A national health-supplies agency runs medical stores where pickers spend most of a shift walking. It wants mobile robots that drive beneath a standing shelf, lift it, carry it to a picker and put it back. It will buy about 300 a year by open tender, at no more than €18,000 each. Its own technicians will repair them with hand tools, and one person must be able to change a battery in 10 minutes.

The shelves exist. Each is 1,000 × 1,000 mm in plan. Its legs leave 900 × 900 mm clear, and its underside is 350 mm above the floor. Square codes mark the floor and the middle of each underside. The robot must turn on the spot beneath a standing shelf, and turn without turning the shelf that it carries.

The stores are indoors, at 5 to 40 °C, on sealed concrete that is dusty in places. Half a litre of saline may leak from a shelf. People share the aisles and will step on parked robots (800 N). A robot with a dead battery must be movable by hand.

The maker builds steel handling equipment. It can spend €40,000 on dedicated tooling and has two fitters for final assembly.

| Need | Target or limit |
|---|---|
| Payload with shelf | 500 kg, centre up to 1.2 m high and 100 mm off the middle |
| Gap beneath a standing shelf | at least 25 mm |
| Shelf feet off the floor when carried | at least 15 mm |
| Length | at most 1,200 mm |
| Mass | at most 200 kg |
| Laden speed | at least 1.3 m/s |
| Time to raise a shelf | at most 4 s |
| Quarter turn of a shelf | at most 2.5 s |
| Stop from full speed, floor friction 0.3 | at most 2.5 m |
| Floor unevenness | 5 mm |
| Run between charges | 7 h at 200 W average |
| Safety | ISO 3691-4 |

# The design

**What the shelf asks**

The payload weighs 4.9 kN. With a robot at its 200 kg limit, 700 kg moves. The inner corners of the shelf's legs lie 636 mm from its middle, so nothing on the robot may sweep further than that when it turns.

**1. Turning between four legs**

Two driven wheels stand on the lift's own axis, so the robot turns about the shelf's middle. Square ends would fail: with the tail bumper 538 mm behind the axis and flanks at 400, a corner sweeps 671 mm. Nose and tail are therefore arcs of R680 with R120 corners, and the furthest point sweeps about 573 mm.

**2. Keeping grip on an uneven floor**

Four castors carry the chassis. Wheels fixed rigidly between them would hang free over a 5 mm dip. A hinged frame that loads the driven wheels with the shelf would grip better, but its pivot would cross the middle, where lift and floor camera belong. So each driven wheel sits on a sprung rocker with 8 mm of travel each way.

- The spring gives 6.9 N/mm × 42 mm = 290 N. Its lever is 285 mm against the wheel's 150, which makes 550 N. The module's weight brings this to about 650 N per wheel.
- Each castor carries (6,870 − 1,300)/4 = 1.4 kN, or 2.8 kN if the chassis rocks on two. With the load 100 mm toward one of those, that one carries 3.4 kN, which is its full rating. Braking in a dip with the load 100 mm to one side can put 2.8 kN + 490 N m/0.49 m = 3.8 kN on one, so castors rated for 450 kg must replace these. Their holes in the base plate already reach the cross webs and cannot grow, so the fit is to be checked.
- The wheel's mid-plane lies between the centres of its two 6206 bearings, so the wheel's load does not overhang them.
- The motor gives 1.27 N m × 20 × 0.95 = 24 N m. Rolling takes about 7 N m per wheel, at a resistance of 2% of the weight. Braking at 0.8 m/s² takes 700 kg × 0.8 m/s² × 0.1 m/2 = 28 N m, within the reducer's 44.

**3. Lifting 500 kg in a low body**

The disc's pad is 319 mm high when lowered, 31 below the shelf. A stroke of 60 mm leaves the feet 29 mm up.

A central jack would block both cameras. Four vertical screws would need four nuts, four thrust bearings and a belt, all of which add to the price. One ball screw, 20 × 5, instead pushes two 100 mm levers. Two cross shafts, joined by a tie rod, turn four 50 mm cranks through 37° each way.

- Payload and raised parts weigh about 5.2 kN. The lever ratio halves this to 2.6 kN at the nut, and it stays near 2:1 over the stroke.
- The motor gives 2π × 1.27 × 5 × 0.85/0.005 = 6.8 kN there.
- With the load at rest 100 mm off the middle, the worst link carries about 2.5 kN. At 75 mm outside its bearing this bends the 30 mm shaft to about 80 MPa at the circlip groove. Braking at 0.8 m/s² adds 400 N × 1.0 m/0.26 m/2 = 0.8 kN to each front link, which makes about 105 MPa.
- The key flanks are the tightest place, at about 255 MPa with the load at rest 100 mm to the rear. A stop in reverse at 1 m/s², about what the wheels' brakes do alone, adds about 40% for a moment. That makes 357 MPa, which reaches the yield of untreated C45, and a failed key could drop the shelf. Shafts, levers, cranks and keys are therefore quenched and tempered 42CrMo4, which yields at 650 MPa or more. The wheels' keys are of the same steel, so that no weaker one can be mixed in.
- Four 20 mm posts in bushed sleeves take the braking force, because the links cannot.

**4. Turning under the shelf**

A slewing ring with 144 outer teeth leaves a 330 mm bore for the upper camera; a central drive would fill it. A pinion of 24 teeth and a 30:1 reducer make 180:1, which gives 1.27 × 180 × 0.83 = 190 N m. A full shelf has about 500 × (1² + 1²)/12 = 83 kg m². It reaches 90°/s in 0.7 s, so a quarter turn takes 1.7 s. The pinion needs 32 N m; its reducer is rated at 60.

**5. A frame that the maker can weld**

A cast frame would spend tooling money and leave the maker's own trade idle. The chassis is S235: an 8 mm base plate, which also holds the M8 threads, with 6 mm webs located by tabs. Seats for the lift's sleeves are machined in its own bolted-in base after welding.

**6. Covers within the tooling budget**

A metre-long injection mould would take most or all of the €40,000. Large covers are vacuum-formed from ABS, 3.2 mm thick, and need draft and one direction of release. Only the two small lenses are moulded. Pillars and aluminium bearers hold the top up under a foot.

**7. Leaks through the moving gap**

A 65 mm skirt under the disc stays inside the cover's lip over the whole stroke, 4 mm from it. It runs in a gutter with three pipes to the floor, which also keeps cables off its edge.

**8. People, and the price of a second scanner**

A safety scanner looks ahead, and pressure-sensitive edges guard both ends. A rear scanner would add much to the price, so reversing is held to 0.05 m/s. The tail edge gives 20 mm. At 0.1 m/s a stop would use 16, or all 20 on a dusty floor, and leave a leg no reserve; at 0.05 m/s a dusty stop takes 3 + 3.5 + 2.5 = 9 mm.

**9. Power, cables and spares**

The battery is 51.2 V, 30 Ah. The same servo drives both wheels, lift and turntable, so the agency stocks one motor. Motors, reducers, bearings, ring, screw, wheels, castors, drives and sensors are bought. The 51.2 V leads and the main switch's lead run in a tray on the right, low-voltage leads and other signals in one on the left. Cables to moving parts hang in loops between clips or screwed plugs, and none crosses the battery's way out.

**Making, at 300 a year**

- Plates and brackets: laser-cut and bent, with no dedicated tools.
- Pins, shafts, hubs and sleeves: turned; pins and shafts are ground where they run in bearings or bushes.
- Fork, levers, cranks and blocks: milled, with related bores in one set-up where position matters.
- Covers and gutter: formed, then routed.
- Small cover blocks: printed.

**Assembly and service**

1. Weld and coat the chassis; fit castors and electrics while the middle is open.
2. Build the lift on a bench and bolt it in.
3. Slide in both drive modules from the sides.
4. Set the lift plate, pin its links, and mount the ring.
5. Fit brackets, gutter, battery and charging contacts.
6. Fit side, nose and tail panels, then disc and top shell.

For a battery change, six screws free the tail panel and its plug parts by itself. The contacts unplug and come away with two more screws. Once its own power and data plugs are pulled, the battery slides out.

**Check against the brief**

- Payload: missed, and to be tested with stronger castors. The lift's shafts and keys hold by calculation, but braking in a dip under an off-centre load can put 3.8 kN on a castor rated at 3.4. Braking at 1.2 m/s² would tip with about 760 N m against 890 N m holding, with the load 100 mm forward. That margin is too thin: braking is held to 0.8 m/s², which tips with 760 × 0.8/1.2 = 507 N m and stops in 1.4 m plus reaction.
- Leg opening: met; about 805 mm wide over screw heads, 573 mm swept radius.
- Turning without the shelf: the disc turns all the way round and can counter-turn at 90°/s; how still the shelf stays is to be tested.
- Gap beneath shelf: met, 31 mm.
- Feet off the floor: 29 mm on a flat floor, before sag; to be tested laden, with a castor in a dip. A castor 5 mm down lowers the foot at its corner by 5 × 702/385 = 9 mm and leaves 20. A 3 mm pad would leave 13, so the pad is 10 mm thick.
- Length: met, 1,051 mm.
- Mass: the budget is 150 kg. The parts add up to about 173 kg, largely through the base plate. That leaves 27 kg under the limit for the stronger castors, the larger pack and the lift's hand drive; to be weighed with all three.
- Speed: met. 3,000 rpm through 20:1 turns the wheel 2.5 times a second, and 2.5 × 0.628 m = 1.57 m/s, held to 1.5; rolling takes 7 of the 24 N m.
- Raising: met, 3 s at 20 mm/s.
- Quarter turn: met by calculation, 1.7 s.
- Stop at friction 0.3: to be tested. Because each rocker's pivot lies behind its wheel, braking presses the tyre down harder, with about 755 N here, so grip alone stops 700 kg in about 1.7 m, plus reaction. At 1.2 m/s² on a clean floor the tyres need a friction of about 0.5; at 0.8 m/s² each brakes with 280 N under a load of 780 N, which needs 0.36.
- Unevenness: met for the driven wheels, with 8 mm of travel; missed for the castors, which must be stronger and are to be tested.
- Running time: missed as the pack ages. A new one gives 1,536 Wh/200 W = 7.7 h from a full discharge; to be tested with ageing. At 80% of its capacity it gives 6.1 h, so the pack must hold 40 Ah, for 8.2 h. Rear web, gutter and tail rims leave its bay no room to grow: whether 2,048 Wh fit the present case of 8.5 litres, at 240 Wh per litre, is to be settled with the pack's maker.
- Both codes: one camera looks down and one up; reading to be tested.
- Leak: to be tested. Liquid that falls through the disc's central hole has no drain and must be wiped out.
- Foot of 800 N: to be tested on the top shell.
- Moving by hand: a tail button frees the wheel brakes, fed by a 24 V pack if the battery is dead. Pushing force to be tested. A raised shelf cannot be lowered by hand. This stays open: the lift needs a hand drive on its screw and a brake release of its own.
- Battery change in 10 minutes: to be timed.
- Dust, 5 to 40 °C and repair with hand tools: to be tested.
- Two fitters for 300 a year: not shown. That is 150 robots each, so the hours for one are to be worked out.
- Tooling of €40,000: not costed.
- ISO 3691-4: to be assessed, above all the slow reversing without a scanner.
- Price: not costed. Formed covers, one lift screw, one motor type and one scanner serve it.

For the buyer: the model that follows does not yet include castors for 450 kg, a battery of 40 Ah and a means of lowering a shelf by hand. All three hold up its release.

design.py (build123d, millimetres) builds the pieces and their assembly, and ends with product, the parts list, where each made piece names the folder of its shop programs. Its other words: bodies: what moves as one, the first standing still; joins: how the copies of a body hold; joints: a tree, each at 0 in the pose drawn; stops: copies that meet at the end of a range; loops: pins that close a linkage; couples: gears, screws, belts and cables; rolls: how it runs on the floor; springs: their two ends; cables: drawn only; order: each copy with the way it comes from, and how far; show: about six seconds of the product at work; along: threaded on before the wire is fixed; carries: the load of its use; yearly: how many are made in a year; spec: the ratings, loads, sizes and flows of such a product; drives: what moves each axis; tools: tool points with their payload. Part 1 of 5:

FILE: design.py
"""Shelf-lifting warehouse robot: two sprung driven wheels between four castors, a crank lift and a turntable.
Sizes and places are the robot's own: x to its left, y to its tail."""

import math
from functools import cache

from build123d import *


# ---- Skin: nose and tail are arcs about a point beyond the centre; the tail mirrors the nose
HALF_W, NOSE, ARC_CENTRE, CORNER_R = 400, 496, 184, 120
SKIRT_Z, BAND_Z, BELT_Z, TOP_Z = 20, 72, 285, 302
SIDE_LEAN, NOSE_LEAN, NOSE_CURVE = 12, 62, 2.3
FLAT_W, FLAT_NOSE, FLAT_R = 362, 385, 94  # where the shoulder runs out into the top
WALL, BOND, SEAM, BEDDING = 3.2, 0.1, 1, 0.08  # formed wall, bond line, gap between covers, and under flat fittings on a curved one
VEE = (120, -484, 75)  # foot of the slanted edge between white and black
VEE_SLOPE, VEE_RAKE = 0.73, 0.085
NOSE_TILT, NOSE_SEAM = 22, 460  # the plane that parts the nose panel from the top shell
WELL_R, WELL_Z, OPENING_R = 350, 295, 344  # the shell's lip turns down round the disc
SHELL_SCREW, SHELL_HOLE = (300, 280), 7.5
LENS_TURN, LENS_T = 30, 2.5
LENS_TIP, LENS_FOOT, LENS_TOP, LENS_CROWN = (-114, 76), (146, 76), (142, 190), (20, 157)
LIGHT_WINDOW = [(-455, 84), (-378, 84), (-378, 176), (-425, 156), (-455, 120)]  # y and z, behind the lens
PANEL_W, PANEL_H, PANEL_Z, PANEL_R = 230, 104, 190, 8
RECESS_Y, RECESS_MOUTH, RECESS_FLOOR, RECESS_BLEND = -440, (160, 84), (100, 58), 4
STUD_X, STUD_D, STUD_H = 95, 8, 1.5  # on the black panel, to each side of the recess
BUTTON_PITCH, BUTTON_Z, BUTTON_PLATE = 76, 266, (48, 24, 2)
STOP_X, STOP_Z, STOP_BASE = 160, 260, (33, 2.5)
TAIL_STOP_Z, TAIL_SCREW = 245, (207, 250)  # second stop button and screws of the tail panel
RELEASE_X, INLET_X, RELEASE_Z = 195, 230, 205  # brake release, and the inlet for a rescue pack
SERVICE_Y, SERVICE_Z, SERVICE_W, SERVICE_H, SERVICE_X, SOCKET_PITCH = -186, 54, 94, 32, -390, 29
SIDE_SCREW_Z = 84
RIM_T, RIM_Z, RIM_H, RIM_ANGLE, TAIL_RIM_AT, TAIL_RIM_ANGLE = 5, 22, 46, 22, 16, 5.5  # behind the bumpers
RAIL_T, RAIL_PLAY, RAIL_WRAP, RAIL_SCREW_Z, RAIL_SCREWS = 2, 0.2, 30, 38, (-19, -13, 13, 19)
RAIL_OUT = RAIL_PLAY + RAIL_T
EDGE_Z, EDGE_H, EDGE_OUT = 46, 27, 15
TAIL_EDGE_H, TAIL_EDGE_OUT, TAIL_EDGE_WRAP = 25, 40, 10  # the only guard behind: it gives 20
EDGE_LEAD, EDGE_BOOT = (8, 57), 11  # angle and height of the safety edge's lead, length of its boot

# ---- Chassis
BASE_Z, BASE_T, PLATE_T = 23, 8, 6
FLOOR = BASE_Z + BASE_T
WEB_X, WEB_Y, WEB_TOP, DECK_Z = 252, 228, 185, 103
TAB_L, WEB_TAB, CROSS_TAB = 30, 150, 60
WEB_WINDOWS, WEB_WINDOW_H = [(208, 64), (292, 50)], 44  # in the cross webs, before the castors: middle and length
CASTOR_X, CASTOR_Y, CASTOR_D, CASTOR_TRAIL, CASTOR_BOLTS, CASTOR_HOLE, CASTOR_T = 245, 310, 75, 30, (70, 60), 150, 6
CASTOR_WASHER, TWIN_W, TWIN_PITCH = 2.5, 23, 30
DECK_W, DECK_L, DECK_T, DECK_BEND = 180, 118, 8, 10
DECK_TOP = DECK_Z + DECK_T
PILLAR_D, PILLAR_WALL, PILLAR_CAP_D = 25, 3, 40
PILLAR_TOP = TOP_Z - WALL - BOND - PLATE_T
NOTCH_X, NOTCH_Y = 274, 92
BRACKET_T, BRACKET_W, BRACKET_TOP, STANDOFF_L = 5, 30, 268, 20
SIDE_BRACKET_Y, SIDE_BRACKET_X, SIDE_FEET, SIDE_LUG_X = 120, 376.7, (345, 8), 361
END_BRACKET_X, END_BRACKET_Y, END_FEET, END_LUG_Y, END_EAR_Y = 205, 392, (412, 425), 363, 322
SIDE_EAR, END_WING, WING_EDGE = (358, 22), 27, 8  # holes in the wings of the brackets' top flanges, and the metal beyond them
LUG_T, LUG_W, LUG_Z = 11, 24, 235
BEARER_Y, BEARER_L, BEARER_W, BEARER_WALL, BEARER_MITRE, BEARER_PAD = 368, 382, 25, 2, 60, (20, 5)

# ---- Gutter under the gap round the disc
GUTTER_R, GUTTER_W, GUTTER_Z, GUTTER_T, GUTTER_DRAFT, GUTTER_BRIM, EAR_W = 340, 24, 228.5, 2.5, 3, 42, 18  # its floor inside; width over the brim
GUTTER_START, GUTTER_ARC = 233, 332  # the turntable's sealed motor rises between its ends
GUTTER_NOTCH, GUTTER_WEIR = 14, 231  # the skirt passes through each end, over a weir that overflows beside that motor
DRAIN_D, DRAIN_WALL, DRAIN_HOLE, DRAIN_ANGLES = 15.88, 1.59, 16, (-36, 36, 144)  # 5/8 inch tube, solvent-welded in

# ---- Drive modules: the chassis stands on its four castors, and a sprung rocker presses each driven wheel down with 650 N
TRACK, WHEEL_D, WHEEL_W, RIM_D, WHEEL_RATIO = 650, 200, 50, 185, 20
AXLE_Z = WHEEL_D / 2
ROCKER_X, ROCKER_T, PIVOT_Y, PIVOT_Z = 280, 12, 150, 70
HUB_SPIGOT, HUB_BOLT_R, HUB_L, HUB_BEARINGS = 72, 47, 62.5, (14, 40)
WHEEL_SEAT, WHEEL_NUT = 64, 88
FORK_X, FORK_W, FORK_L, FORK_H, FORK_GAP, FORK_FLOOR, FORK_SCREWS, FORK_DOWEL = 300, 72, 64, 54, 48, 8, (60, 48), 25
BOSS_D, BOSS_L, BOSS_BORE, BOSS_CHAMFER = 34, 44.6, 23, 1.5
ROCKER_CLAMPS = [(-85, -30), (100, -20)]  # holes that hold the rocker for welding and boring
BUMP_X, BUMP_Y, BUMP_LUG_Z, BUMP_LUG_T, BUMP_TRAVEL = 310, -135, 75, 8, 16
BUMP_D, BUMP_T, BUMP_STEM, BUMP_BORE, BUMP_SINK, REBOUND_SPIGOT = 30, 5, 15, 10.5, (17, 34), 18
SPRING_WIRE, SPRING_D, SPRING_COILS, SPRING_FREE, SPRING_L, SPRING_SEAT = 4, 41, 7.5, 112, 70, (44, 5)  # 6.9 N/mm, 290 N as fitted
ROCKER_SWING = round(math.degrees(math.atan(BUMP_TRAVEL / (PIVOT_Y - BUMP_Y + BUMP_D / 2))), 2)

# ---- Servos and reducers of the 60 mm frame
FRAME, SERVO_L, SERVO_BOLT_R, REDUCER_BOLT_R, REDUCER_PILOT, MOTOR_SHAFT = 60, 128, 35, 26, 40, 14
TWO_STAGE_L, ONE_STAGE_L = 84, 71
TURN_FRAME, TURN_PILOT, TURN_BOLT_R, TURN_SHAFT, ANGLE_DROP, ANGLE_REACH = 70, 52, 31, 20, 92, 63  # the turntable's reducer is a size larger

# ---- Lift
STROKE, CRANK, LEVER, LINK, LIFT_RATIO, LEAD = 60, 50, 100, 175, 5, 5
SWING = math.asin(STROKE / 2 / CRANK)
LIFT_FLOOR = FLOOR + PLATE_T
SHAFT_D, SHAFT_Z, SEAT_Y, ARM_T, HUB_R, EYE_R, PIN_D, LINK_T = 30, 90, 130, 20, 26, 17, 16, 12
BUSH_D, BUSH_CHAMFER = 18, 1  # H7; a chamfer of one wall clears the bend under a wrapped bush's flange
SHAFT_YS = [y - CRANK * math.cos(SWING) for y in (-SEAT_Y, SEAT_Y)]
CRANK_PIN_Z, LEVER_Z, LEVER_THROW = SHAFT_Z - STROKE / 2, SHAFT_Z + LEVER * math.cos(SWING), LEVER * math.sin(SWING)
CRANK_X, PUSH_X, TIE_X, BLOCK_X, CHEEK_X, CHEEK_T = 170, 37, 75, 122, 43.5, 8  # inner faces; the block's middle
BLOCK_W, BLOCK_T, BLOCK_H, BLOCK_SCREWS = 76, 24, 87, 56
SEAT_W, SEAT_SCREWS, SEAT_DROP = 64, 44, 20
PLATE_Z, LIFT_PLATE_T = CRANK_PIN_Z + LINK + SEAT_DROP, 12
PLATE_TOP = PLATE_Z + LIFT_PLATE_T
POST_X, POST_Y, POST_D, POST_L, POST_SOCKET, POST_PLAY = 215, 75, 20, 216, 6, 0.1
SLEEVE_H, SLEEVE_FLANGE, SLEEVE_BOLT_R, SLEEVE_BORE_L, SLEEVE_SPIGOT, SPOT_FACE = 150, 11, 22.5, 80, (28, 5), (60, 0.5)
SLEEVE_Z = LIFT_FLOOR - SPOT_FACE[1]
TRUNNION_Y, TRUNNION_FLANGE, TRUNNION_SCREW, LINK_PLAY = -20, (38, 4), 14, 0.4
NUT_AT = TRUNNION_Y - SHAFT_YS[0] - LEVER_THROW  # along the screw from the trunnion, like the next three
HOUSING_FRONT, HOUSING_REAR, SCREW_TIP, CAP_T, STOP_T = 40, -45, 245, 10, 8
STOP_D, STOP_DISC_T = 36, 8
HOUSING_W, HOUSING_H, HOUSING_SCREWS, HOUSING_BORE, HOUSING_PILOT = 83.6, 56, (72, 40), 38, 5
THRUST_PAIR, SPACER_L = 22, 6
SCREW_END, COUPLING_HUB, COUPLING_SPIDER = -8, 14, 12  # each shaft fills its hub, and the spider lies between their ends
NUT_BLOCK, NUT_BOLT_R = (71.6, 52, 36), 23.5
LIFT_BOLTS = [(s * x, t * y) for x, y in ((80, 209), (228, 125)) for s in (1, -1) for t in (1, -1)]
LIFT_DOWELS = [(80, -60), (-80, 125)]
CHEEK_TAB, CHEEK_TOP = 130, 204
CAMERA_HOLE, CAMERA_Z, CAMERA_SCREWS, CAMERA_FEET = 80, 120, 50, (22, 124)
CAMERA_PLATE_T, CAMERA_PLATE_PITCH, WINDOW_D, WINDOW_T, WINDOW_LAP = 3, 16, 160, 3, 10
VANE_X, VANE_Y, VANE_Z, FLAG_H, SWITCH_X, SWITCH_FEET = 167, -78, 138, 16, 140, (123, 24)
SWITCH_ZS = (VANE_Z - FLAG_H / 2 + 1, VANE_Z + STROKE + FLAG_H / 2 - 1)  # the flag cuts each beam 1 before the end of the stroke

# ---- Turntable
DISC_D, DISC_HOLE, DISC_T, PAD_HOLE, PAD_T = 680, 224, 10, 490, 10
MODULE, RING_TEETH, PINION_TEETH, BACKLASH, TURN_RATIO = 3, 144, 24, 0.15, 30
RING_BORE, RING_RACE, RING_H, RING_STEP, RING_BOLT_R, DISC_BOLT_R, RING_BOLTS = 330, 381, 26, 6, 178, 202, 12
DISC_Z = PLATE_TOP + RING_H + RING_STEP
PINION_ANGLE, PINION_HUB, PINION_H, HOME_R, HOME_ANGLE = 240, 12, 35, 140, 225
RING_PIN_ANGLES, DISC_PIN_ANGLES, EYE_BOLT_R = (30, PINION_ANGLE), (15, 165), 230  # the pins fit one way only
SKIRT_T, SKIRT_H = 4, STROKE + 5
PINION_XY = tuple(MODULE * (RING_TEETH + PINION_TEETH) / 2 * f(math.radians(PINION_ANGLE)) for f in (math.cos, math.sin))

# ---- Electrics
BATTERY, BATTERY_Y, BATTERY_FLANGE, BATTERY_TONGUE, BATTERY_SHEET = (234, 192, 190), 336, (190, 20), (70, 14), 2
STAND_X, STAND_TOP, STAND_T, STAND_SCREW_ZS, LOOP_XS, LOOP_Y = 130, 270, 4, (50, 85), (-85, 122), -264
CLIP_D, SMALL_CLIP_D, CLIP_T, CLIP_W, CLIP_LEG = 12, 4, 1.2, 10, 8  # nylon P-clips: bundles, band, and from the bundle's edge to the screw
TRAY_T, FOOT_T = 5, 3.5
DECK_TRAY, DECK_TRAY_AT, DECK_TRAY_SCREWS = (146, 100), (206, 308), [(x, y) for x in (-15, 39) for y in (-25, 25)]
UNIT_PITCH, UNIT_SCREWS, BOARD_SCREWS, TERMINAL_H, TERMINAL_ROW = 50, 80, (130, 80), 8, 24
CABLE_TRAY_Z, CABLE_TRAY_L, CABLE_TRAY_SCREWS = 178, 210, [(-50, 164), (50, 164)]
DRIVE_TRAY, DRIVE_TRAY_Y, DRIVE_TRAY_SCREWS, DRIVE_SCREWS = (256, 152), -316, (236, 132), 132
DRIVE_XS, BUS_X = (-44, 0, 44, 88), -90
FLOOR_UNITS = {"precharge": (-180, 188), "brakes": (180, 188), "shunt": (-115, -425)}
CONTROL_BOARD, LED_BOARD, LED_SCREWS, BOARD_T, SPACER_H = (144, 94), (120, 60), (60, 44), 1.6, 10
LAMP_AT, LAMP_TURN, LAMP_Z, LAMP_FEET = (297, -380), 33, 120, (40, 18)
SCANNER, SCANNER_HEAD, SCANNER_Y, SCANNER_Z, SCANNER_SCREWS, SCANNER_FEET = (80, 48), (66, 53), -398, 123, (50, 30), (44, -424)
CONTACT_Y, CONTACT_Z, CONTACT_BLOCK, CONTACT_PLATE, CONTACT_PITCH, CONTACT_SCREWS, CONTACT_FEET = 458, 118, (116, 40, 28), (34, 26, 10), 46, 98, (150, 443)
CONTACT_BOSS, CONTACT_WASHER, CONTACT_LEAN = (78, 34, 6), 1.6, 30  # the block's boss reaches through the bracket; the ring terminals lean toward their plug
CONNECTOR_X, CONNECTOR_Y, CONNECTOR_Z, CONNECTOR_FEET, CONNECTOR_SHEET, CONNECTOR_BEND = 157, 418, 145, (46, 396), 4, 5
CONNECTOR, CONNECTOR_FLANGE, CONNECTOR_SCREWS, CONNECTOR_L, CONNECTOR_NOSE = (36, 20), (62, 24, 3), 50, 15, (31, 15, 10)
SERVICE_FEET = (60, -372)

PITCH = {3: 0.5, 4: 0.7, 5: 0.8, 6: 1, 8: 1.25, 10: 1.5}
CLEAR = {3: 3.4, 4: 4.5, 5: 5.5, 6: 6.6, 8: 9, 10: 11}
LEAD_IN, CENTRE_HOLE = 0.5, (2.3, 4)  # centre holes of 60 degrees: radius and depth
SIDES = (1, -1)
CORNERS = [(1, -1), (-1, -1), (1, 1), (-1, 1)]
CASTORS = [(s * CASTOR_X, t * CASTOR_Y) for s, t in CORNERS]
ON_FLOOR = (Align.CENTER, Align.CENTER, Align.MIN)
HANGING = (Align.CENTER, Align.CENTER, Align.MAX)
POSE = Rot(0, 0, -90)
X, Y, Z = Vector(1, 0, 0), Vector(0, 1, 0), Vector(0, 0, 1)


# ================================================================ helpers
def at(origin, z=Z, x=None):
    return Plane(origin, x_dir=x, z_dir=z).location


def grid(w, h, x=0, y=0):
    return [(x + s * w / 2, y + t * h / 2) for s, t in CORNERS]


def circle(r, count, start=0, x=0, y=0):
    return [(x + r * math.cos(a), y + r * math.sin(a)) for a in (math.radians(start + 360 * k / count) for k in range(count))]


def polar(r, *angles):
    return [circle(r, 1, angle)[0] for angle in angles]


def level(points, z):
    return [(*p, z) for p in points]


def holes(d, places, depth=None):
    with Locations(*places):
        Hole(d / 2, depth)


def bores(d, places, depth=None, lead=LEAD_IN):
    """Holes with a lead-in at the mouth."""
    with Locations(*places):
        CounterSinkHole(d / 2, d / 2 + lead, depth, counter_sink_angle=90)


def blind_threads(d, places, depth):
    holes(d, places, depth)
    holes(round(d - PITCH[d], 1), places, depth + 3 * PITCH[d])


def blind_holes(d, places, depth):
    """They end in the drill's point."""
    holes(d, places, depth)
    with Locations(*places):
        with Locations((0, 0, -depth)):
            Cone(0, d / 2, 0.3 * d, align=HANGING, mode=Mode.SUBTRACT)


def counterbores(d, places, depth):
    with Locations(*places):
        CounterBoreHole(CLEAR[d] / 2, {5: 9.5, 8: 14}[d] / 2, depth)


def countersinks(d, places):
    with Locations(*places):
        CounterSinkHole(CLEAR[d] / 2, 1.12 * d, counter_sink_angle=90)


def keyway(d, width, depth, z0, z1, angle=0):
    """A DIN 6885 keyway in a bore along z."""
    with Locations(Rot(0, 0, angle) * Pos(0, 0, z0)):
        Box(d / 2 + depth, width, z1 - z0, align=(Align.MIN, Align.CENTER, Align.MIN), mode=Mode.SUBTRACT)


def outline(points, r=0, plane=Plane.XY):
    with BuildSketch(plane) as sketch:
        Polygon(*points, align=None)
        if r:
            fillet(sketch.vertices(), r)
    return sketch.sketch


def half_section(points):
    """(radius, z) points of a round piece."""
    return outline(points, plane=Plane.XZ)


def slab(w, h, r, plane=Plane.XY, centre=(0, 0)):
    with BuildSketch(plane) as sketch:
        with Locations(centre):
            RectangleRounded(w, h, r)
    return sketch.sketch


def arm_outline(r0, end, r1, plane=Plane.XY):
    """Two round ends and their tangents."""
    length, way = math.hypot(*end), math.atan2(end[1], end[0])
    lean = math.acos((r0 - r1) / length)
    spot = lambda c, r, a: (c[0] + r * math.cos(way + a), c[1] + r * math.sin(way + a))
    with BuildSketch(plane) as sketch:
        with BuildLine():
            ThreePointArc(spot((0, 0), r0, lean), spot((0, 0), r0, math.pi), spot((0, 0), r0, -lean))
            Line(spot((0, 0), r0, -lean), spot(end, r1, -lean))
            ThreePointArc(spot(end, r1, -lean), spot(end, r1, 0), spot(end, r1, lean))
            Line(spot(end, r1, lean), spot((0, 0), r0, lean))
        make_face()
    return sketch.sketch


def bent_section(path, t, r=None):
    """Sheet of thickness t to the left of a path (x, z) of square bends, each with an inside radius of r, or else t."""
    path = [Vector(p) for p in path]
    lefts = [Z.cross((b - a).normalized()) for a, b in zip(path, path[1:])]
    far = [p + (a if a == b else a + b) * t for p, a, b in zip(path, [lefts[0], *lefts], [*lefts, lefts[-1]])]
    with BuildSketch(Plane.XZ) as sketch:
        Polygon(*path, *far[::-1], align=None)
        for p, q, a, b in zip(path[1:], far[1:], lefts, lefts[1:]):
            inner, outer = (q, p) if a.cross(b).Z > 0 else (p, q)
            fillet(sketch.vertices().sort_by_distance(outer)[0], (r or t) + t)
            fillet(sketch.vertices().sort_by_distance(inner)[0], r or t)
    return sketch.sketch


def gear_outline(teeth, plane):
    """Involute teeth of 20 degrees, the first on +x."""
    pitch = MODULE * teeth / 2
    base, tip, root = pitch * math.cos(math.radians(20)), pitch + MODULE, pitch - 1.25 * MODULE
    involute = lambda r: math.tan(a := math.acos(min(base / r, 1))) - a
    half = lambda r: (math.pi * MODULE / 2 - BACKLASH) / (2 * pitch) + involute(pitch) - involute(r)
    spot = lambda r, a: Vector(r * math.cos(a), r * math.sin(a))
    radii = [max(base, root) + (tip - max(base, root)) * k / 4 for k in range(5)]
    edges, step = [], 2 * math.pi / teeth
    for k in range(teeth):
        for s in SIDES:
            edges.append(Edge.make_spline([spot(r, k * step + s * half(r)) for r in radii]))
            if base > root:
                edges.append(Edge.make_line(spot(root, k * step + s * half(base)), spot(base, k * step + s * half(base))))
        edges.append(Edge.make_three_point_arc(*(spot(tip, k * step + s * half(tip)) for s in (-1, 0, 1))))
        edges.append(Edge.make_three_point_arc(*(spot(root, (k + 0.5) * step + s * (step / 2 - half(radii[0]))) for s in (-1, 0, 1))))
    return plane * Face(Wire(edges))


# ================================================================ skin
def plan_corner(w, f, r):
    """Where a plan's end arc meets its corner: the angle there, and the corner's centre."""
    angle = math.asin((w - r) / (f + ARC_CENTRE - r))
    return angle, w - r, (f + ARC_CENTRE - r) * math.cos(angle) - ARC_CENTRE


def plan(z, w, f, r):
    """The body's outline at height z: half width w, half length f, corner radius r."""
    angle, x, y = plan_corner(w, f, r)
    corner = lambda s, t, a: (s * (x + r * math.sin(a)), t * (y + r * math.cos(a)), z)
    arc, side, middle = Edge.make_three_point_arc, math.pi / 2, (angle + math.pi / 2) / 2
    return Wire([edge for s in SIDES for edge in (
        Edge.make_line(corner(s, -s, side), corner(s, s, side)),
        arc(corner(s, s, side), corner(s, s, middle), corner(s, s, angle)),
        arc(corner(s, s, angle), (0, s * f, z), corner(-s, s, angle)),
        arc(corner(-s, s, angle), corner(-s, s, middle), corner(-s, s, side)))])


def wall_row(z):
    u = max(z - BAND_Z, 0) / (BELT_Z - BAND_Z)
    return z, HALF_W - SIDE_LEAN * u**2, NOSE - NOSE_LEAN * u**NOSE_CURVE, CORNER_R


def shoulder_row(u):
    """From the belt line (0) over the shoulder to the flat top (1)."""
    start, share = wall_row(BELT_Z), (TOP_Z - BELT_Z) / (BELT_Z - BAND_Z)
    knee = (TOP_Z, start[1] - 2 * SIDE_LEAN * share, start[2] - NOSE_CURVE * NOSE_LEAN * share, CORNER_R)
    return tuple((1 - u) ** 2 * a + 2 * u * (1 - u) * b + u**2 * c for a, b, c in zip(start, knee, (TOP_Z, FLAT_W, FLAT_NOSE, FLAT_R)))


def diagonal(w, f, r):
    """How far a plan reaches through the middle of its corner."""
    _, x, y = plan_corner(w, f, r)
    return x * math.sin(math.radians(60)) + y * math.cos(math.radians(60)) + r


SKIN_ROWS = [wall_row(z) for z in range(BAND_Z - 1, BELT_Z)] + [shoulder_row(k / 60) for k in range(61)]


def inner_row(z, depth):
    """The row at height z of the surface that lies so deep under the skin."""
    def reach(of):
        lines = [(a[0], of(a), (of(b) - of(a)) / (b[0] - a[0])) for a, b in zip(SKIN_ROWS, SKIN_ROWS[1:])]
        return min(start + (z - z0) * slope - depth * math.hypot(1, slope) for z0, start, slope in lines)

    w, f, far, r = reach(lambda row: row[1]), reach(lambda row: row[2]), reach(lambda row: diagonal(*row[1:])), CORNER_R
    for _ in range(4):
        r += (far - diagonal(w, f, r)) / (diagonal(w, f, r + 1) - diagonal(w, f, r))
    return z, w, f, r


def band_row(depth, z=0):
    return z, HALF_W - depth, NOSE - depth, CORNER_R - depth


@cache
def skin(depth=0):
    """The whole body as one solid, so deep under its outer face."""
    wall = [band_row(depth, BAND_Z)] + [inner_row(BAND_Z + (BELT_Z - BAND_Z) * k / 6, depth) for k in range(1, 7)]
    shoulder = [inner_row(TOP_Z - depth - (TOP_Z - depth - BELT_Z) * (1 - k / 8) ** 2, depth) for k in range(8)] + [(TOP_Z - depth, FLAT_W, FLAT_NOSE, FLAT_R)]
    band = Solid.extrude(Face(plan(*band_row(depth))), Z * BAND_Z)
    return band.fuse(*(Solid.make_loft([plan(*row) for row in rows]) for rows in (wall, shoulder))).solid()


def on_nose(x, z):
    """The place on the nose at x and z, with its z axis pointing out of the skin."""
    radius = wall_row(z)[2] + ARC_CENTRE
    ahead = math.sqrt(radius**2 - x**2)
    return at((x, ARC_CENTRE - ahead, z), (x / radius, -ahead / radius, wall_row(z - 0.5)[2] - wall_row(z + 0.5)[2]), (ahead, x, 0))


def on_band(angle, end, depth, z=RAIL_SCREW_Z):
    """The place on the nose's (end -1) or tail's lower band at that angle, pointing outward."""
    way = Vector(math.sin(math.radians(angle)), end * math.cos(math.radians(angle)))
    return at(Vector(0, -end * ARC_CENTRE, z) + way * (NOSE + ARC_CENTRE - depth), way)


def edge_lead(end, depth=0):
    """Both leads lie on the left, once the tail's (end 1) is turned to the tail."""
    return on_band(-end * EDGE_LEAD[0], -1, depth, EDGE_LEAD[1])


def vee_plane(side, end):
    """The slanted parting of white and black; its normal points to the white."""
    return Plane((side * VEE[0], -end * VEE[1], VEE[2]), z_dir=(-side * VEE_SLOPE, end * VEE_RAKE, 1))


def flank_room(side, grow):
    with BuildPart() as room:
        with Locations((side * (VEE[0] - grow + 200), 0, -50)):
            Box(400, 1200, BELT_Z + 50 - SEAM + grow, align=ON_FLOOR)
        for end in SIDES:
            split(bisect_by=vee_plane(side, end).offset(grow), keep=Keep.BOTTOM)
    return room.part


NOSE_PLANE = Plane((0, 0, 0), x_dir=X, z_dir=(-Y).rotate(Axis.X, -NOSE_TILT))
FACE_UP = NOSE_PLANE.location.inverse()  # nose and tail panel are drawn as they are formed
LENS_PLANE = Plane((0, 0, 0), x_dir=X.rotate(Axis.Z, LENS_TURN), z_dir=(-Y).rotate(Axis.Z, LENS_TURN))


def nose_view(x, z, depth=0):
    """Where a place so deep in the nose is seen, square to the nose panel's seam."""
    return tuple(NOSE_PLANE.to_local_coords((on_nose(x, z) * Pos(0, 0, -depth)).position))[:2]


def vee_view(x):
    """The same for the inner edge of the nose panel's V."""
    z = VEE[2]
    for _ in range(8):
        z += SEAM - vee_plane(1, -1).to_local_coords((on_nose(x, z) * Pos(0, 0, -WALL)).position).Z
    return nose_view(x, z, WALL)


def end_outline():
    """The white V, with a tongue behind the bumper."""
    tongue, wide = VEE[0] - SEAM, 295
    foot, knee, tip = nose_view(tongue, SKIRT_Z + 1, WALL)[1], vee_view(tongue)[1], vee_view(wide)
    with BuildSketch(NOSE_PLANE) as sketch:
        with BuildLine():
            Polyline((-tongue, knee), (-tongue, foot), (tongue, foot), (tongue, knee))
            mirror(ThreePointArc((tongue, knee), vee_view((tongue + wide) / 2), tip), Plane.YZ)
            Polyline(tip, (tip[0], TOP_Z), (-tip[0], TOP_Z), (-tip[0], tip[1]))
        make_face()
        fillet(sketch.vertices().filter_by(lambda v: abs(v.Y - knee) < 0.01), 3.5)
    return sketch.sketch


def nose_window(w, z0, z1, r):
    """Square from the front, and cut square to the nose panel's seam."""
    rows = [[nose_view(k * w / 2, z) for k in (-1, 0, 1)] for z in (z0, z1)]
    with BuildSketch(NOSE_PLANE) as sketch:
        with BuildLine():
            for row, k in zip(rows, (0, -1)):
                ThreePointArc(*row)
                Line(rows[0][k], rows[1][k])
        make_face()
        fillet(sketch.vertices(), r)
    return sketch.sketch


def lens_outline():
    with BuildSketch(LENS_PLANE) as sketch:
        with BuildLine():
            Polyline(LENS_TIP, LENS_FOOT, LENS_TOP)
            ThreePointArc(LENS_TOP, LENS_CROWN, LENS_TIP)
        make_face()
        for corner, r in ((LENS_TIP, 3.5), (LENS_FOOT, 6), (LENS_TOP, 22)):
            fillet(sketch.vertices().sort_by_distance((*corner, 0))[0], r)
    return sketch.sketch


def panel_outline(grow):
    return slab(PANEL_W + 2 * grow, PANEL_H + 2 * grow, PANEL_R + grow, Plane.XZ.offset(400), (0, PANEL_Z))


def panel_window(grow=0):
    return nose_window(PANEL_W + 2 * grow, PANEL_Z - PANEL_H / 2 - grow, PANEL_Z + PANEL_H / 2 + grow, PANEL_R + grow)


def contact_window():
    return nose_window(CONTACT_BLOCK[0] + 4, CONTACT_Z - CONTACT_BLOCK[1] / 2 - 2, CONTACT_Z + CONTACT_BLOCK[1] / 2 + 2 + WALL, 3.5)


def light_window():
    return outline(LIGHT_WINDOW, 6, Plane.YZ)


def service_outline():
    return slab(SERVICE_W, SERVICE_H, 6, Plane.YZ.offset(-HALF_W - 10), (SERVICE_Y, SERVICE_Z))


def well_section(depth):
    """The dish whose rim is left as the lip round the disc, so deep under the skin."""
    slope = math.radians(60)
    rim = WELL_R + depth * math.tan(slope / 2)
    return half_section([(0, WELL_Z - depth), (rim - (TOP_Z - WELL_Z) / math.tan(slope), WELL_Z - depth), (rim + 10 / math.tan(slope), TOP_Z - depth + 10), (0, TOP_Z - depth + 10)])


@cache
def dished_skin(depth):
    with BuildPart() as body:
        add(skin(depth))
        revolve(well_section(depth), Axis.Z, mode=Mode.SUBTRACT)
        rims = body.edges().filter_by(GeomType.CIRCLE).filter_by(lambda edge: edge.is_closed).sort_by(Axis.Z)
        fillet(rims[-1], 10 - depth)
        fillet(body.edges().filter_by(GeomType.CIRCLE).filter_by(lambda edge: edge.is_closed).sort_by(Axis.Z)[0], 3 + depth)
    return body.part


@cache
def whole_shell():
    with BuildPart() as shell:
        add(skin())
        add(skin(WALL), mode=Mode.SUBTRACT)
        split(bisect_by=Plane.XY.offset(SKIRT_Z))
    return shell.part


SHELL_SCREWS = grid(2 * SHELL_SCREW[0], 2 * SHELL_SCREW[1])
BUTTONS = [on_nose(k * BUTTON_PITCH, BUTTON_Z) for k in (-1, 0, 1)]
STOP = on_nose(STOP_X, STOP_Z)
TAIL_STOP, RELEASE, INLET = on_nose(-STOP_X, TAIL_STOP_Z), on_nose(-RELEASE_X, RELEASE_Z), on_nose(-INLET_X, RELEASE_Z)  # before the tail panel is turned to the tail
TAIL_SCREWS = [on_nose(s * TAIL_SCREW[0], TAIL_SCREW[1]) for s in SIDES]


# ================================================================ covers
def make_top_shell():
    scarf = Vector(0, -1, 1).normalized()
    seam = section(skin(-BOND), NOSE_PLANE.offset(NOSE_SEAM - SEAM))
    with BuildPart() as shell:
        add(dished_skin(0))
        add(dished_skin(WALL), mode=Mode.SUBTRACT)
        split(bisect_by=Plane.XY.offset(150))
        for side in SIDES:
            add(flank_room(side, SEAM), mode=Mode.SUBTRACT)
        for turn in (0, 180):
            extrude(Rot(0, 0, turn) * Pos(scarf * -12) * seam, 150, dir=scarf.rotate(Axis.Z, turn), mode=Mode.SUBTRACT)
        holes(2 * OPENING_R, [(0, 0, WELL_Z)], 20)
        holes(SHELL_HOLE, level(SHELL_SCREWS, TOP_Z), 10)
    return shell.part


@cache
def end_panel():
    with BuildPart() as panel:
        add(whole_shell())
        split(bisect_by=NOSE_PLANE.offset(NOSE_SEAM))
        extrude(end_outline(), 700, dir=NOSE_PLANE.z_dir, mode=Mode.INTERSECT)
    return panel.part


def make_nose_panel():
    with BuildPart() as panel:
        add(FACE_UP * end_panel())
        extrude(FACE_UP * panel_window(), 700, dir=Z, mode=Mode.SUBTRACT)
        holes(8, [FACE_UP * edge_lead(-1)], 10)
        holes(16.5, [FACE_UP * place for place in BUTTONS], 10)
        holes(22.5, [FACE_UP * STOP], 10)  # 22 mm control station hole
    return panel.part


def make_tail_panel():
    """The hatch for battery and fuses: after six screws it draws off with its bumper, and its plug leaves the socket."""
    with BuildPart() as panel:
        add(FACE_UP * end_panel())
        extrude(FACE_UP * contact_window(), 700, dir=Z, mode=Mode.SUBTRACT)
        holes(8, [FACE_UP * edge_lead(1)], 10)
        holes(22.5, [FACE_UP * TAIL_STOP], 10)
        holes(16.5, [FACE_UP * RELEASE, FACE_UP * INLET], 10)
        holes(CLEAR[6], [FACE_UP * place for place in TAIL_SCREWS], 10)
    return panel.part


@cache
def side_panel():
    with BuildPart() as panel:
        add(whole_shell())
        add(flank_room(1, 0), mode=Mode.INTERSECT)
        extrude(light_window(), 600, dir=X, mode=Mode.SUBTRACT)
        holes(CLEAR[6], [on_band(a, end, 0) for a in RAIL_SCREWS[2:] for end in SIDES], 10)
        holes(CLEAR[6], [at((HALF_W, end * SIDE_BRACKET_Y, SIDE_SCREW_Z), X) for end in SIDES], 10)
    return panel.part


def make_left_panel():
    return side_panel()


def make_right_panel():
    with BuildPart() as panel:
        add(mirror(side_panel(), Plane.YZ, mode=Mode.PRIVATE))
        extrude(service_outline(), 30, mode=Mode.SUBTRACT)
    return panel.part


@cache
def make_left_lens():
    with BuildPart() as lens:
        extrude(lens_outline(), 600, dir=LENS_PLANE.z_dir)
        add(skin(-BOND - LENS_T), mode=Mode.INTERSECT)
        add(skin(-BOND), mode=Mode.SUBTRACT)
    return lens.part


def make_right_lens():
    return mirror(make_left_lens(), Plane.YZ)


def recess_sections(grow):
    return [slab(RECESS_FLOOR[0] + 2 * grow, RECESS_FLOOR[1] + 2 * grow, 4 + grow, Plane.XZ.offset(-RECESS_Y - grow), (0, PANEL_Z)),
            slab(RECESS_MOUTH[0] + 2 * grow, RECESS_MOUTH[1] + 2 * grow, 8 + grow, Plane.XZ.offset(NOSE + 4 - grow), (0, PANEL_Z))]


def make_sensor_bezel():
    with BuildPart() as behind:  # the room behind the fascia, round the recess
        add(skin(2 * WALL))
        loft(recess_sections(3), mode=Mode.SUBTRACT)
    with BuildPart() as rebate:  # the nose panel lies here
        extrude(panel_outline(15), 120)
        extrude(panel_window(-0.5), 700, dir=NOSE_PLANE.z_dir, mode=Mode.SUBTRACT)
        add(skin(WALL + BOND), mode=Mode.SUBTRACT)
    with BuildPart() as stud:
        Cylinder(STUD_D / 2, 2 * STUD_H)
        fillet(stud.edges().sort_by(Axis.Z)[-1], 1.2)
    with BuildPart() as bezel:
        extrude(panel_outline(8), 120)
        add(skin(), mode=Mode.INTERSECT)
        add([behind.part, rebate.part], mode=Mode.SUBTRACT)
        loft(recess_sections(0), mode=Mode.SUBTRACT)
        fillet(bezel.faces().filter_by(lambda face: face.inner_wires()).sort_by(Axis.Y)[0].inner_wires()[0].edges(), RECESS_BLEND)
        with Locations(*[on_nose(s * STUD_X, PANEL_Z) for s in SIDES]):
            add(stud.part)
        with BuildSketch(Plane.XY.offset(SCANNER_Z)):  # the scanner's head stands in the recess
            with Locations((0, SCANNER_Y)):
                SlotCenterToCenter(SCANNER[0], SCANNER_HEAD[0] + 2, rotation=90)
        extrude(amount=SCANNER[1] / 2 + SCANNER_HEAD[1] + 2, mode=Mode.SUBTRACT)
    return bezel.part


def make_button_plate():
    with BuildPart() as plate:
        extrude(slab(*BUTTON_PLATE[:2], 8), BUTTON_PLATE[2])
        holes(16.2, [(0, 0)])
    return plate.part


def lug(plane, screw, upright, prop, play=BOND):
    """A block that lies on a cover bracket and against the wall of a cover; between the two places of prop it reaches up under the top shell."""
    top, start = BRACKET_TOP + LUG_T, min(screw - 9, prop[0])
    with BuildPart() as block:
        extrude(outline([(start, BRACKET_TOP), (upright + 2, BRACKET_TOP), (upright + 2, LUG_Z), (upright + 28, LUG_Z), (upright + 28, top), (start, top)], plane=plane), LUG_W / 2, both=True)
        extrude(outline([(prop[0], top), (prop[1], top), (prop[1], TOP_Z), (prop[0], TOP_Z)], plane=plane), LUG_W / 2, both=True)
        add(skin(WALL + play), mode=Mode.INTERSECT)
        holes(CLEAR[6], [plane.from_local_coords((screw, top))], 20)
    return block.part


def make_side_lug():
    with BuildPart() as block:
        add(lug(Plane.XZ, SIDE_LUG_X, SIDE_BRACKET_X, (SIDE_LUG_X + 7, SIDE_BRACKET_X), 0))
        split(bisect_by=Plane.XY.offset(TOP_Z - WALL - 1), keep=Keep.BOTTOM)
    return block.part


@cache
def make_left_lug():
    with BuildPart() as block:
        add(lug(Plane((END_BRACKET_X, 0, 0), x_dir=-Y, z_dir=-X), END_LUG_Y, END_BRACKET_Y, (END_LUG_Y - 23, END_LUG_Y - 9)))
        holes(6, TAIL_SCREWS[:1], 14)  # for an M5 insert; at the nose the lug is bonded instead
    return block.part


def make_right_lug():
    return mirror(make_left_lug(), Plane.YZ)


CONNECTORS = {s: at((s * CONNECTOR_X, CONNECTOR_Y, CONNECTOR_Z), Y, X) for s in SIDES}  # the hatch's on the left, the charging contacts' on the right
CONNECTOR_HOLES = [(s * CONNECTOR_SCREWS / 2, 0) for s in SIDES]
HOLDER_FACE = CONNECTORS[1] * at((0, 0, 2 * CONNECTOR_L), -Z, X)


def make_plug_holder():
    """Bonded to the tail panel, it holds the plug square to the way that the panel comes off."""
    with BuildPart() as block:
        extrude(slab(*CONNECTOR_FLANGE[:2], 3, Plane(HOLDER_FACE)), -50)
        add(skin(WALL + BOND), mode=Mode.INTERSECT)
        holes(5, [HOLDER_FACE * Pos(p) for p in CONNECTOR_HOLES], 10)  # for M4 inserts
    return block.part


ARC_ANGLE, CORNER_X, CORNER_Y = plan_corner(*band_row(0)[1:])


def bumper_path(depth, wrap, z):
    """Along the nose, so deep under the skin, and wrap degrees into each corner."""
    spot = lambda s, a: (s * (CORNER_X + (CORNER_R - depth) * math.sin(a)), -CORNER_Y - (CORNER_R - depth) * math.cos(a), z)
    turns, arc = [ARC_ANGLE + math.radians(wrap) * k for k in (0, 0.5, 1)], Edge.make_three_point_arc
    return [arc(*(spot(-1, a) for a in turns[::-1])), arc(spot(-1, ARC_ANGLE), (0, depth - NOSE, z), spot(1, ARC_ANGLE)), arc(*(spot(1, a) for a in turns))]


def make_bumper_rail():
    inner, outer = (bumper_path(-out, RAIL_WRAP, 0) for out in (RAIL_PLAY, RAIL_OUT))
    with BuildPart() as rail:
        with BuildSketch(Plane.XY.offset(SKIRT_Z)):
            with BuildLine():
                add(inner + outer)
                Line(inner[0] @ 0, outer[0] @ 0)
                Line(inner[-1] @ 1, outer[-1] @ 1)
            make_face()
        extrude(amount=BAND_Z - SKIRT_Z)
        holes(CLEAR[5], [on_band(a, -1, 0) for a in RAIL_SCREWS], 10)
        holes(8, [edge_lead(end) for end in SIDES], 10)
    return rail.part


# ================================================================ chassis
RIM_DEPTH = WALL + BOND
LAMP = {s: Pos(s * LAMP_AT[0], LAMP_AT[1], 0) * Rot(0, 0, s * LAMP_TURN - 90) for s in SIDES}  # +x points at the lens
LAMP_FOOT_SCREWS = [(LAMP[s] * Pos(LAMP_FEET[1], t * LAMP_FEET[0] / 2)).position for s in SIDES for t in SIDES]
FORK_FEET = [p for s in SIDES for p in grid(*FORK_SCREWS, s * FORK_X, PIVOT_Y)]
FORK_DOWELS = [(s * (FORK_X + FORK_GAP / 4), PIVOT_Y + t * FORK_DOWEL) for s in SIDES for t in SIDES]
BRACKET_FEET = [(s * SIDE_FEET[0], t * SIDE_BRACKET_Y + u * SIDE_FEET[1]) for s, t in CORNERS for u in SIDES] + [(s * END_BRACKET_X, t * y) for s, t in CORNERS for y in END_FEET]
SMALL_FEET = ([(p.X, p.Y) for p in LAMP_FOOT_SCREWS] + [(s * SCANNER_FEET[0] / 2, SCANNER_FEET[1]) for s in SIDES]
              + [(SERVICE_FEET[1], SERVICE_Y + s * SERVICE_FEET[0] / 2) for s in SIDES])
BATTERY_SCREWS = [(s * CONTACT_FEET[0] / 2, CONTACT_FEET[1]) for s in SIDES]
FLOOR_UNIT_FEET = [(x + s * UNIT_SCREWS / 2, y) for x, y in FLOOR_UNITS.values() for s in SIDES]
SOCKET_FEET = [(s * CONNECTOR_X + t * CONNECTOR_FEET[0] / 2, CONNECTOR_FEET[1]) for s, t in CORNERS]
BUMPS, DRAINS = [(s * BUMP_X, BUMP_Y) for s in SIDES], polar(GUTTER_R, *DRAIN_ANGLES)
UNIT_FEET = [(k * UNIT_PITCH, s * UNIT_SCREWS / 2) for k in (-1, 0, 1) for s in SIDES]
BLOCKS = [(s * BLOCK_X, y) for y in SHAFT_YS for s in SIDES]
BLOCK_FEET = [(x, y + s * BLOCK_SCREWS / 2) for x, y in BLOCKS for s in SIDES]
POSTS = grid(2 * POST_X, 2 * POST_Y)
SLEEVE_FEET = [p for x, y in POSTS for p in circle(SLEEVE_BOLT_R, 4, 45, x, y)]
SEAT_FEET = [(x, y + s * SEAT_SCREWS / 2) for x, y in grid(2 * CRANK_X + ARM_T, 2 * SEAT_Y) for s in SIDES]
REAR_WEB = at((0, WEB_Y, 0), Y, -X)
CLIPS = {  # what each cable clip stands on, its place, with +x toward its screw, and its size
    "left wheel": ("Lift base", at((93, -146, LIFT_FLOOR), Z, -X), CLIP_D), "right wheel": ("Lift base", at((-93, -146, LIFT_FLOOR), Z, X), CLIP_D),
    "lift rear": ("Lift base", at((-62, 110, LIFT_FLOOR), Z, -X), CLIP_D), "lift front": ("Lift base", at((-62, -110, LIFT_FLOOR), Z, -X), CLIP_D),
    "turntable": ("Lift plate", at((LOOP_XS[0], LOOP_Y, PLATE_Z), -Z, Y), CLIP_D), "stand": ("Cable stand", at((LOOP_XS[1], LOOP_Y, STAND_TOP), Z, Y), CLIP_D),
    "web left": ("Rear web", at((105, WEB_Y, 76), -Y, -Z), CLIP_D), "web right": ("Rear web", at((-105, WEB_Y, 76), -Y, -Z), CLIP_D),
    "left brake": ("Lift base", at((143, 52, LIFT_FLOOR), Z, X), SMALL_CLIP_D), "right brake": ("Lift base", at((-143, 52, LIFT_FLOOR), Z, -X), SMALL_CLIP_D)}
CLIP_SCREWS = [place * Pos(d / 2 + CLIP_LEG, 0, 0) for _, place, d in CLIPS.values()]


def clip_holes(piece, place=Location()):
    return [tuple((place.inverse() * screw).position)[:2] for screw, (on, *_) in zip(CLIP_SCREWS, CLIPS.values()) if on == piece]


def tab_slots(places, w, h):
    with Locations(*places):
        Box(w + 0.3, h + 0.3, 40, mode=Mode.SUBTRACT)


def tabs(places, z, t):
    """Tabs under an edge at height z; they stop 1 short of the underside of a plate of thickness t."""
    with Locations(*[(u, z) for u in places]):
        Rectangle(TAB_L, t - 1, align=(Align.CENTER, Align.MAX))


def make_base_plate():
    with BuildPart() as plate:
        with BuildSketch():
            add(Face(plan(*band_row(RIM_DEPTH))))
            Rectangle(2 * VEE[0], 2 * NOSE, align=(Align.CENTER, Align.MIN), mode=Mode.INTERSECT)  # the sill between the tail's rims
            add(Face(plan(*band_row(RIM_DEPTH + RIM_T))))
            with Locations(*[(s * (NOTCH_X + 100), 0) for s in SIDES]):
                RectangleRounded(200, 2 * NOTCH_Y, 10, mode=Mode.SUBTRACT)  # wheels
            with Locations((0, BATTERY_Y)):
                RectangleRounded(BATTERY[0] - 30, BATTERY[1] - 30, 15, mode=Mode.SUBTRACT)  # closed by the battery tray
            with Locations((0, DRIVE_TRAY_Y)):
                RectangleRounded(DRIVE_TRAY[0] - 40, DRIVE_TRAY[1] - 10, 15, mode=Mode.SUBTRACT)  # the drive tray is cooled from below
            with Locations((0, -SEAT_Y), (0, SEAT_Y)):
                RectangleRounded(120, 130, 15, mode=Mode.SUBTRACT)  # closed by the lift base
            with Locations(*[(s * 160, 0) for s in SIDES]):
                RectangleRounded(150, 70, 15, mode=Mode.SUBTRACT)  # the wheel motors are cooled from below
        extrude(amount=BASE_T)
        tab_slots(grid(2 * WEB_X + PLATE_T, 2 * WEB_TAB), PLATE_T, TAB_L)
        tab_slots(grid(2 * CROSS_TAB, 2 * WEB_Y + PLATE_T), TAB_L, PLATE_T)
        holes(CASTOR_HOLE, CASTORS)
        holes(CAMERA_HOLE, [(0, 0)])
        holes(17, BLOCK_FEET)
        holes(REBOUND_SPIGOT + 0.3, BUMPS)
        holes(DRAIN_HOLE + 4, DRAINS)
        holes(8, LIFT_DOWELS + FORK_DOWELS + LIFT_BOLTS)
        holes(6, FORK_FEET)
        holes(5, BRACKET_FEET + SMALL_FEET + SOCKET_FEET + BATTERY_SCREWS + grid(*DRIVE_TRAY_SCREWS, 0, DRIVE_TRAY_Y))
        holes(4, FLOOR_UNIT_FEET)
    return plate.part


def make_long_web():
    with BuildPart() as web:
        with BuildSketch() as sketch:
            Polygon((-WEB_Y, FLOOR), (WEB_Y, FLOOR), (WEB_Y, DECK_Z), (170, DECK_Z), (70, WEB_TOP), (-70, WEB_TOP), (-170, DECK_Z), (-WEB_Y, DECK_Z), align=None)
            fillet(sketch.vertices().filter_by(lambda v: abs(v.X) < WEB_Y), 20)
            tabs((-WEB_TAB, WEB_TAB), FLOOR, BASE_T)
            with Locations((0, AXLE_Z)):
                RectangleRounded(112, 96, 12, mode=Mode.SUBTRACT)  # the wheel's reducer swings here
        extrude(amount=PLATE_T)
        holes(50, [(s * 108, 88) for s in SIDES])
        holes(34, [(s * 185, 70) for s in SIDES])
        holes(5, CABLE_TRAY_SCREWS)
    return web.part


def cross_web(saddle):
    """Full height before the castor brackets; the lift's screw and motor pass over the saddle."""
    end = CASTOR_X + DECK_W / 2
    half = [(end, FLOOR), (end, DECK_Z), (112, DECK_Z), (82, saddle)]
    with BuildPart() as web:
        with BuildSketch() as sketch:
            Polygon(*half, *[(-x, z) for x, z in half[::-1]], align=None)
            fillet(sketch.vertices().filter_by(lambda v: abs(v.X) < end), 12)
            tabs((-CROSS_TAB, CROSS_TAB), FLOOR, BASE_T)
            for x, length in WEB_WINDOWS:
                with Locations(*[(s * x, (FLOOR + DECK_Z) / 2) for s in SIDES]):
                    SlotOverall(length, WEB_WINDOW_H, mode=Mode.SUBTRACT)
        extrude(amount=PLATE_T)
    return web.part


def make_cross_web():
    with BuildPart() as web:
        add(cross_web(72))
        holes(5, [(STAND_X, z) for z in STAND_SCREW_ZS])
    return web.part


def make_rear_web():
    with BuildPart() as web:
        add(cross_web(90))
        holes(4, clip_holes("Rear web", REAR_WEB))
        with Locations((0, FLOOR, 0)):
            Box(BATTERY_TONGUE[0] + 4, 2 * (2 * BATTERY_SHEET + 0.5), 3 * PLATE_T, mode=Mode.SUBTRACT)  # holds the battery's tongue down
    return web.part


DECK_MIDDLE = WEB_Y + PLATE_T + DECK_L / 2
CASTOR_BRACKET_PATH = [(DECK_T - DECK_W / 2, FLOOR), (DECK_T - DECK_W / 2, DECK_Z), (DECK_W / 2 - DECK_T, DECK_Z), (DECK_W / 2 - DECK_T, FLOOR)]


def make_castor_bracket():
    """The same at all four corners: the holes for the tray stand on both sides."""
    tray_holes = sorted({(s * (DECK_TRAY_AT[0] + x - CASTOR_X), DECK_TRAY_AT[1] + y - DECK_MIDDLE) for x, y in DECK_TRAY_SCREWS for s in SIDES})
    with BuildPart() as bracket:
        extrude(bent_section(CASTOR_BRACKET_PATH, DECK_T, DECK_BEND), DECK_L / 2, both=True)
        holes(8, level(grid(*CASTOR_BOLTS, 0, CASTOR_Y - DECK_MIDDLE), DECK_TOP), 10)
        holes(4, level(tray_holes, DECK_TOP), 10)
    return bracket.part


def make_pillar():
    return washer(PILLAR_D, PILLAR_D - 2 * PILLAR_WALL, PILLAR_TOP - DECK_TOP)


def make_pillar_cap():
    """A foot on the top shell's corner stands on this."""
    return washer(PILLAR_CAP_D, 6, PLATE_T)


def rim(middle, half):
    """So many degrees to each side of that angle on the nose."""
    radius, start = NOSE + ARC_CENTRE - RIM_DEPTH, middle - half
    with BuildPart() as strip:
        with BuildSketch(Plane((0, ARC_CENTRE, RIM_Z), x_dir=(-Y).rotate(Axis.Z, start), z_dir=(-X).rotate(Axis.Z, start))):
            with Locations((radius, 0)):
                Rectangle(RIM_T, RIM_H, align=(Align.MAX, Align.MIN))
        revolve(axis=Axis((0, ARC_CENTRE, 0), Z), revolution_arc=2 * half)
        holes(5, [on_band(a, -1, RIM_DEPTH) for a in RAIL_SCREWS if abs(a - middle) < half], 10)
    return strip.part


def make_rim():
    with BuildPart() as strip:
        add(rim(0, RIM_ANGLE))
        holes(8, [edge_lead(-1)], 10)
    return strip.part


def make_tail_rim():
    """The battery slides out between two of these."""
    return rim(TAIL_RIM_AT, TAIL_RIM_ANGLE)

BATTERY_TRAY_PATH = [(s * (BATTERY[0] / 2 + 2 * BATTERY_SHEET), z) for s, z in ((-1, FLOOR + 25), (-1, FLOOR), (1, FLOOR), (1, FLOOR + 25))]


def make_battery_tray():
    """A channel that is open to the tail."""
    with BuildPart() as tray:
        extrude(Pos(0, BATTERY_Y - BATTERY[1] / 2) * bent_section(BATTERY_TRAY_PATH, BATTERY_SHEET), BATTERY[1] + BATTERY_FLANGE[1], dir=Y)
        holes(CLEAR[6], level(BATTERY_SCREWS, FLOOR), 5)
    return tray.part


SIDE_BRACKET_PATH = [(SIDE_FEET[0] - 8, FLOOR), (SIDE_BRACKET_X, FLOOR), (SIDE_BRACKET_X, BRACKET_TOP), (SIDE_LUG_X - 10, BRACKET_TOP)]
END_BRACKET_PATH = [(END_EAR_Y - 14, BRACKET_TOP - BRACKET_T), (END_BRACKET_Y - BRACKET_T, BRACKET_TOP - BRACKET_T), (END_BRACKET_Y - BRACKET_T, FLOOR), (END_FEET[1] + 9, FLOOR)]


def wings(x, reach, length):
    """Across a cover bracket's top flange at x, with a thread so far to each side."""
    return slab(length, 2 * (reach + WING_EDGE), 4, Plane.XY.offset(BRACKET_TOP), (x, 0))


def make_side_bracket():
    with BuildPart() as bracket:
        extrude(bent_section(SIDE_BRACKET_PATH, BRACKET_T), BRACKET_W / 2, both=True)
        extrude(wings(*SIDE_EAR, 14), -BRACKET_T)
        holes(CLEAR[5], [(SIDE_FEET[0], s * SIDE_FEET[1], FLOOR) for s in SIDES] + [at((SIDE_BRACKET_X, 0, SIDE_SCREW_Z), X)], 10)
        holes(5, level([(SIDE_LUG_X, 0)] + [(SIDE_EAR[0], s * SIDE_EAR[1]) for s in SIDES], BRACKET_TOP), 10)
    return bracket.part


def make_end_bracket():
    with BuildPart() as bracket:
        extrude(bent_section(END_BRACKET_PATH, BRACKET_T), BRACKET_W / 2, both=True)
        extrude(wings(BEARER_Y, END_WING, BEARER_PAD[0]), -BRACKET_T)
        holes(CLEAR[5], [(x, 0, FLOOR) for x in END_FEET], 10)
        holes(5, level([(END_EAR_Y, 0), (END_LUG_Y, 0)] + [(BEARER_Y, s * END_WING) for s in SIDES], BRACKET_TOP), 10)
    return bracket.part


BEARER_Z, BEARER_SCREWS = BRACKET_TOP + BEARER_PAD[1], grid(2 * (END_BRACKET_X - END_WING), 2 * BEARER_Y)


def make_bearer():
    """A square tube under the top shell's narrow strip and the end panel's edge; the mitres lay its screws open."""
    foot, top = BEARER_L / 2, BEARER_L / 2 - BEARER_W * math.tan(math.radians(BEARER_MITRE))
    with BuildPart() as bearer:
        extrude(outline([(-foot, 0), (foot, 0), (top, BEARER_W), (-top, BEARER_W)], plane=Plane.XZ), BEARER_W / 2, both=True)
        with Locations((0, 0, BEARER_W / 2)):
            Box(BEARER_L, BEARER_W - 2 * BEARER_WALL, BEARER_W - 2 * BEARER_WALL, mode=Mode.SUBTRACT)
        holes(CLEAR[6], [(x, 0) for x, _ in BEARER_SCREWS[:2]])
    return bearer.part


def make_bearer_pad():
    return washer(BEARER_PAD[0], CLEAR[5], BEARER_PAD[1])


GUTTER_SCREWS = grid(2 * END_BRACKET_X, 2 * END_EAR_Y) + grid(2 * SIDE_EAR[0], 2 * (SIDE_BRACKET_Y - SIDE_EAR[1]))
GUTTER_ENDS = [Rot(0, 0, a) * Pos((DISC_D - SKIRT_T) / 2, 0, GUTTER_WEIR) * Rot(0, 0, turn) for a, turn in ((GUTTER_START, -90), (GUTTER_START + GUTTER_ARC, 90))]  # +x leaves the gutter


def trough(grow):
    """The room in the gutter up to its brim, so much larger."""
    floor, brim, slope = GUTTER_Z - grow, BRACKET_TOP + GUTTER_T - grow, math.tan(math.radians(GUTTER_DRAFT))
    wall = [(GUTTER_R + GUTTER_W / 2 + grow + (z - GUTTER_Z) * slope, z) for z in (floor, brim)]
    edge, middle = GUTTER_R + GUTTER_BRIM / 2, Axis((GUTTER_R, 0, 0), Z)
    with BuildSketch(Plane.XZ) as half:
        Polygon((GUTTER_R, floor), *wall, (edge, brim), (edge, brim + GUTTER_T), (GUTTER_R, brim + GUTTER_T), align=None)
        for corner, r in zip(wall, (2 * GUTTER_T + grow, 2 * GUTTER_T - grow)):
            fillet(half.vertices().sort_by_distance((*corner, 0))[0], r)
    with BuildPart() as room:
        revolve(half.sketch + half.sketch.rotate(middle, 180), Axis.Z, GUTTER_ARC)
        revolve(half.sketch.rotate(middle, 180), middle, 180)
        revolve(half.sketch.rotate(Axis.Z, GUTTER_ARC), middle.located(Rot(0, 0, GUTTER_ARC)), 180)
    return room.part.rotate(Axis.Z, GUTTER_START)


def gutter_outline():
    """The brim, with an ear on each cover bracket."""
    with BuildSketch(Plane.XY.offset(BRACKET_TOP)) as sketch:
        SlotArc(Edge.make_circle(GUTTER_R, start_angle=GUTTER_START, end_angle=GUTTER_START + GUTTER_ARC), GUTTER_BRIM)
        for p in map(Vector, GUTTER_SCREWS):
            SlotCenterPoint((p + p.normalized() * GUTTER_R) / 2, p, EAR_W)
        roots = [v for p in GUTTER_SCREWS for v in sketch.vertices().sort_by_distance(Vector(p).normalized() * GUTTER_R)[:2]]
        fillet(roots, 6)
    return sketch.sketch


def make_gutter():
    """The skirt runs in it: it catches what comes through the gap, and keeps every cable from the skirt's edge."""
    with BuildPart() as gutter:
        extrude(gutter_outline(), GUTTER_T, dir=Z)
        add(trough(GUTTER_T))
        add(trough(0), mode=Mode.SUBTRACT)
        with Locations(*GUTTER_ENDS):
            Box(GUTTER_BRIM, GUTTER_NOTCH, SKIRT_H, align=(Align.MIN, Align.CENTER, Align.MIN), mode=Mode.SUBTRACT)
        holes(CLEAR[6], GUTTER_SCREWS)
        holes(DRAIN_HOLE, DRAINS)
    return gutter.part


def make_downpipe():
    """Ends under the base plate."""
    return washer(DRAIN_D, DRAIN_D - 2 * DRAIN_WALL, GUTTER_Z - SKIRT_Z - 1)


# ================================================================ drive modules
def make_rocker():
    """x along the robot and y upward, from the axle: the spring's lug ahead of the wheel, the pivot behind it."""
    pivot, lug = (PIVOT_Y, PIVOT_Z - AXLE_Z), BUMP_LUG_Z - AXLE_Z
    with BuildPart() as rocker:
        with BuildSketch():
            add(arm_outline(60, pivot, 27))
            Polygon((BUMP_Y - 24, lug), (BUMP_Y - 24, lug - 19), (BUMP_Y + 20, lug - 19), (-10, -59), (-30, 51), (BUMP_Y + 31, lug), align=None)
        extrude(amount=ROCKER_T, dir=Z)
        holes(HUB_SPIGOT, [(0, 0)])
        holes(BOSS_D + 0.3, [pivot])
        holes(CLEAR[8], ROCKER_CLAMPS)
        holes(8, circle(HUB_BOLT_R, 6))
    return rocker.part
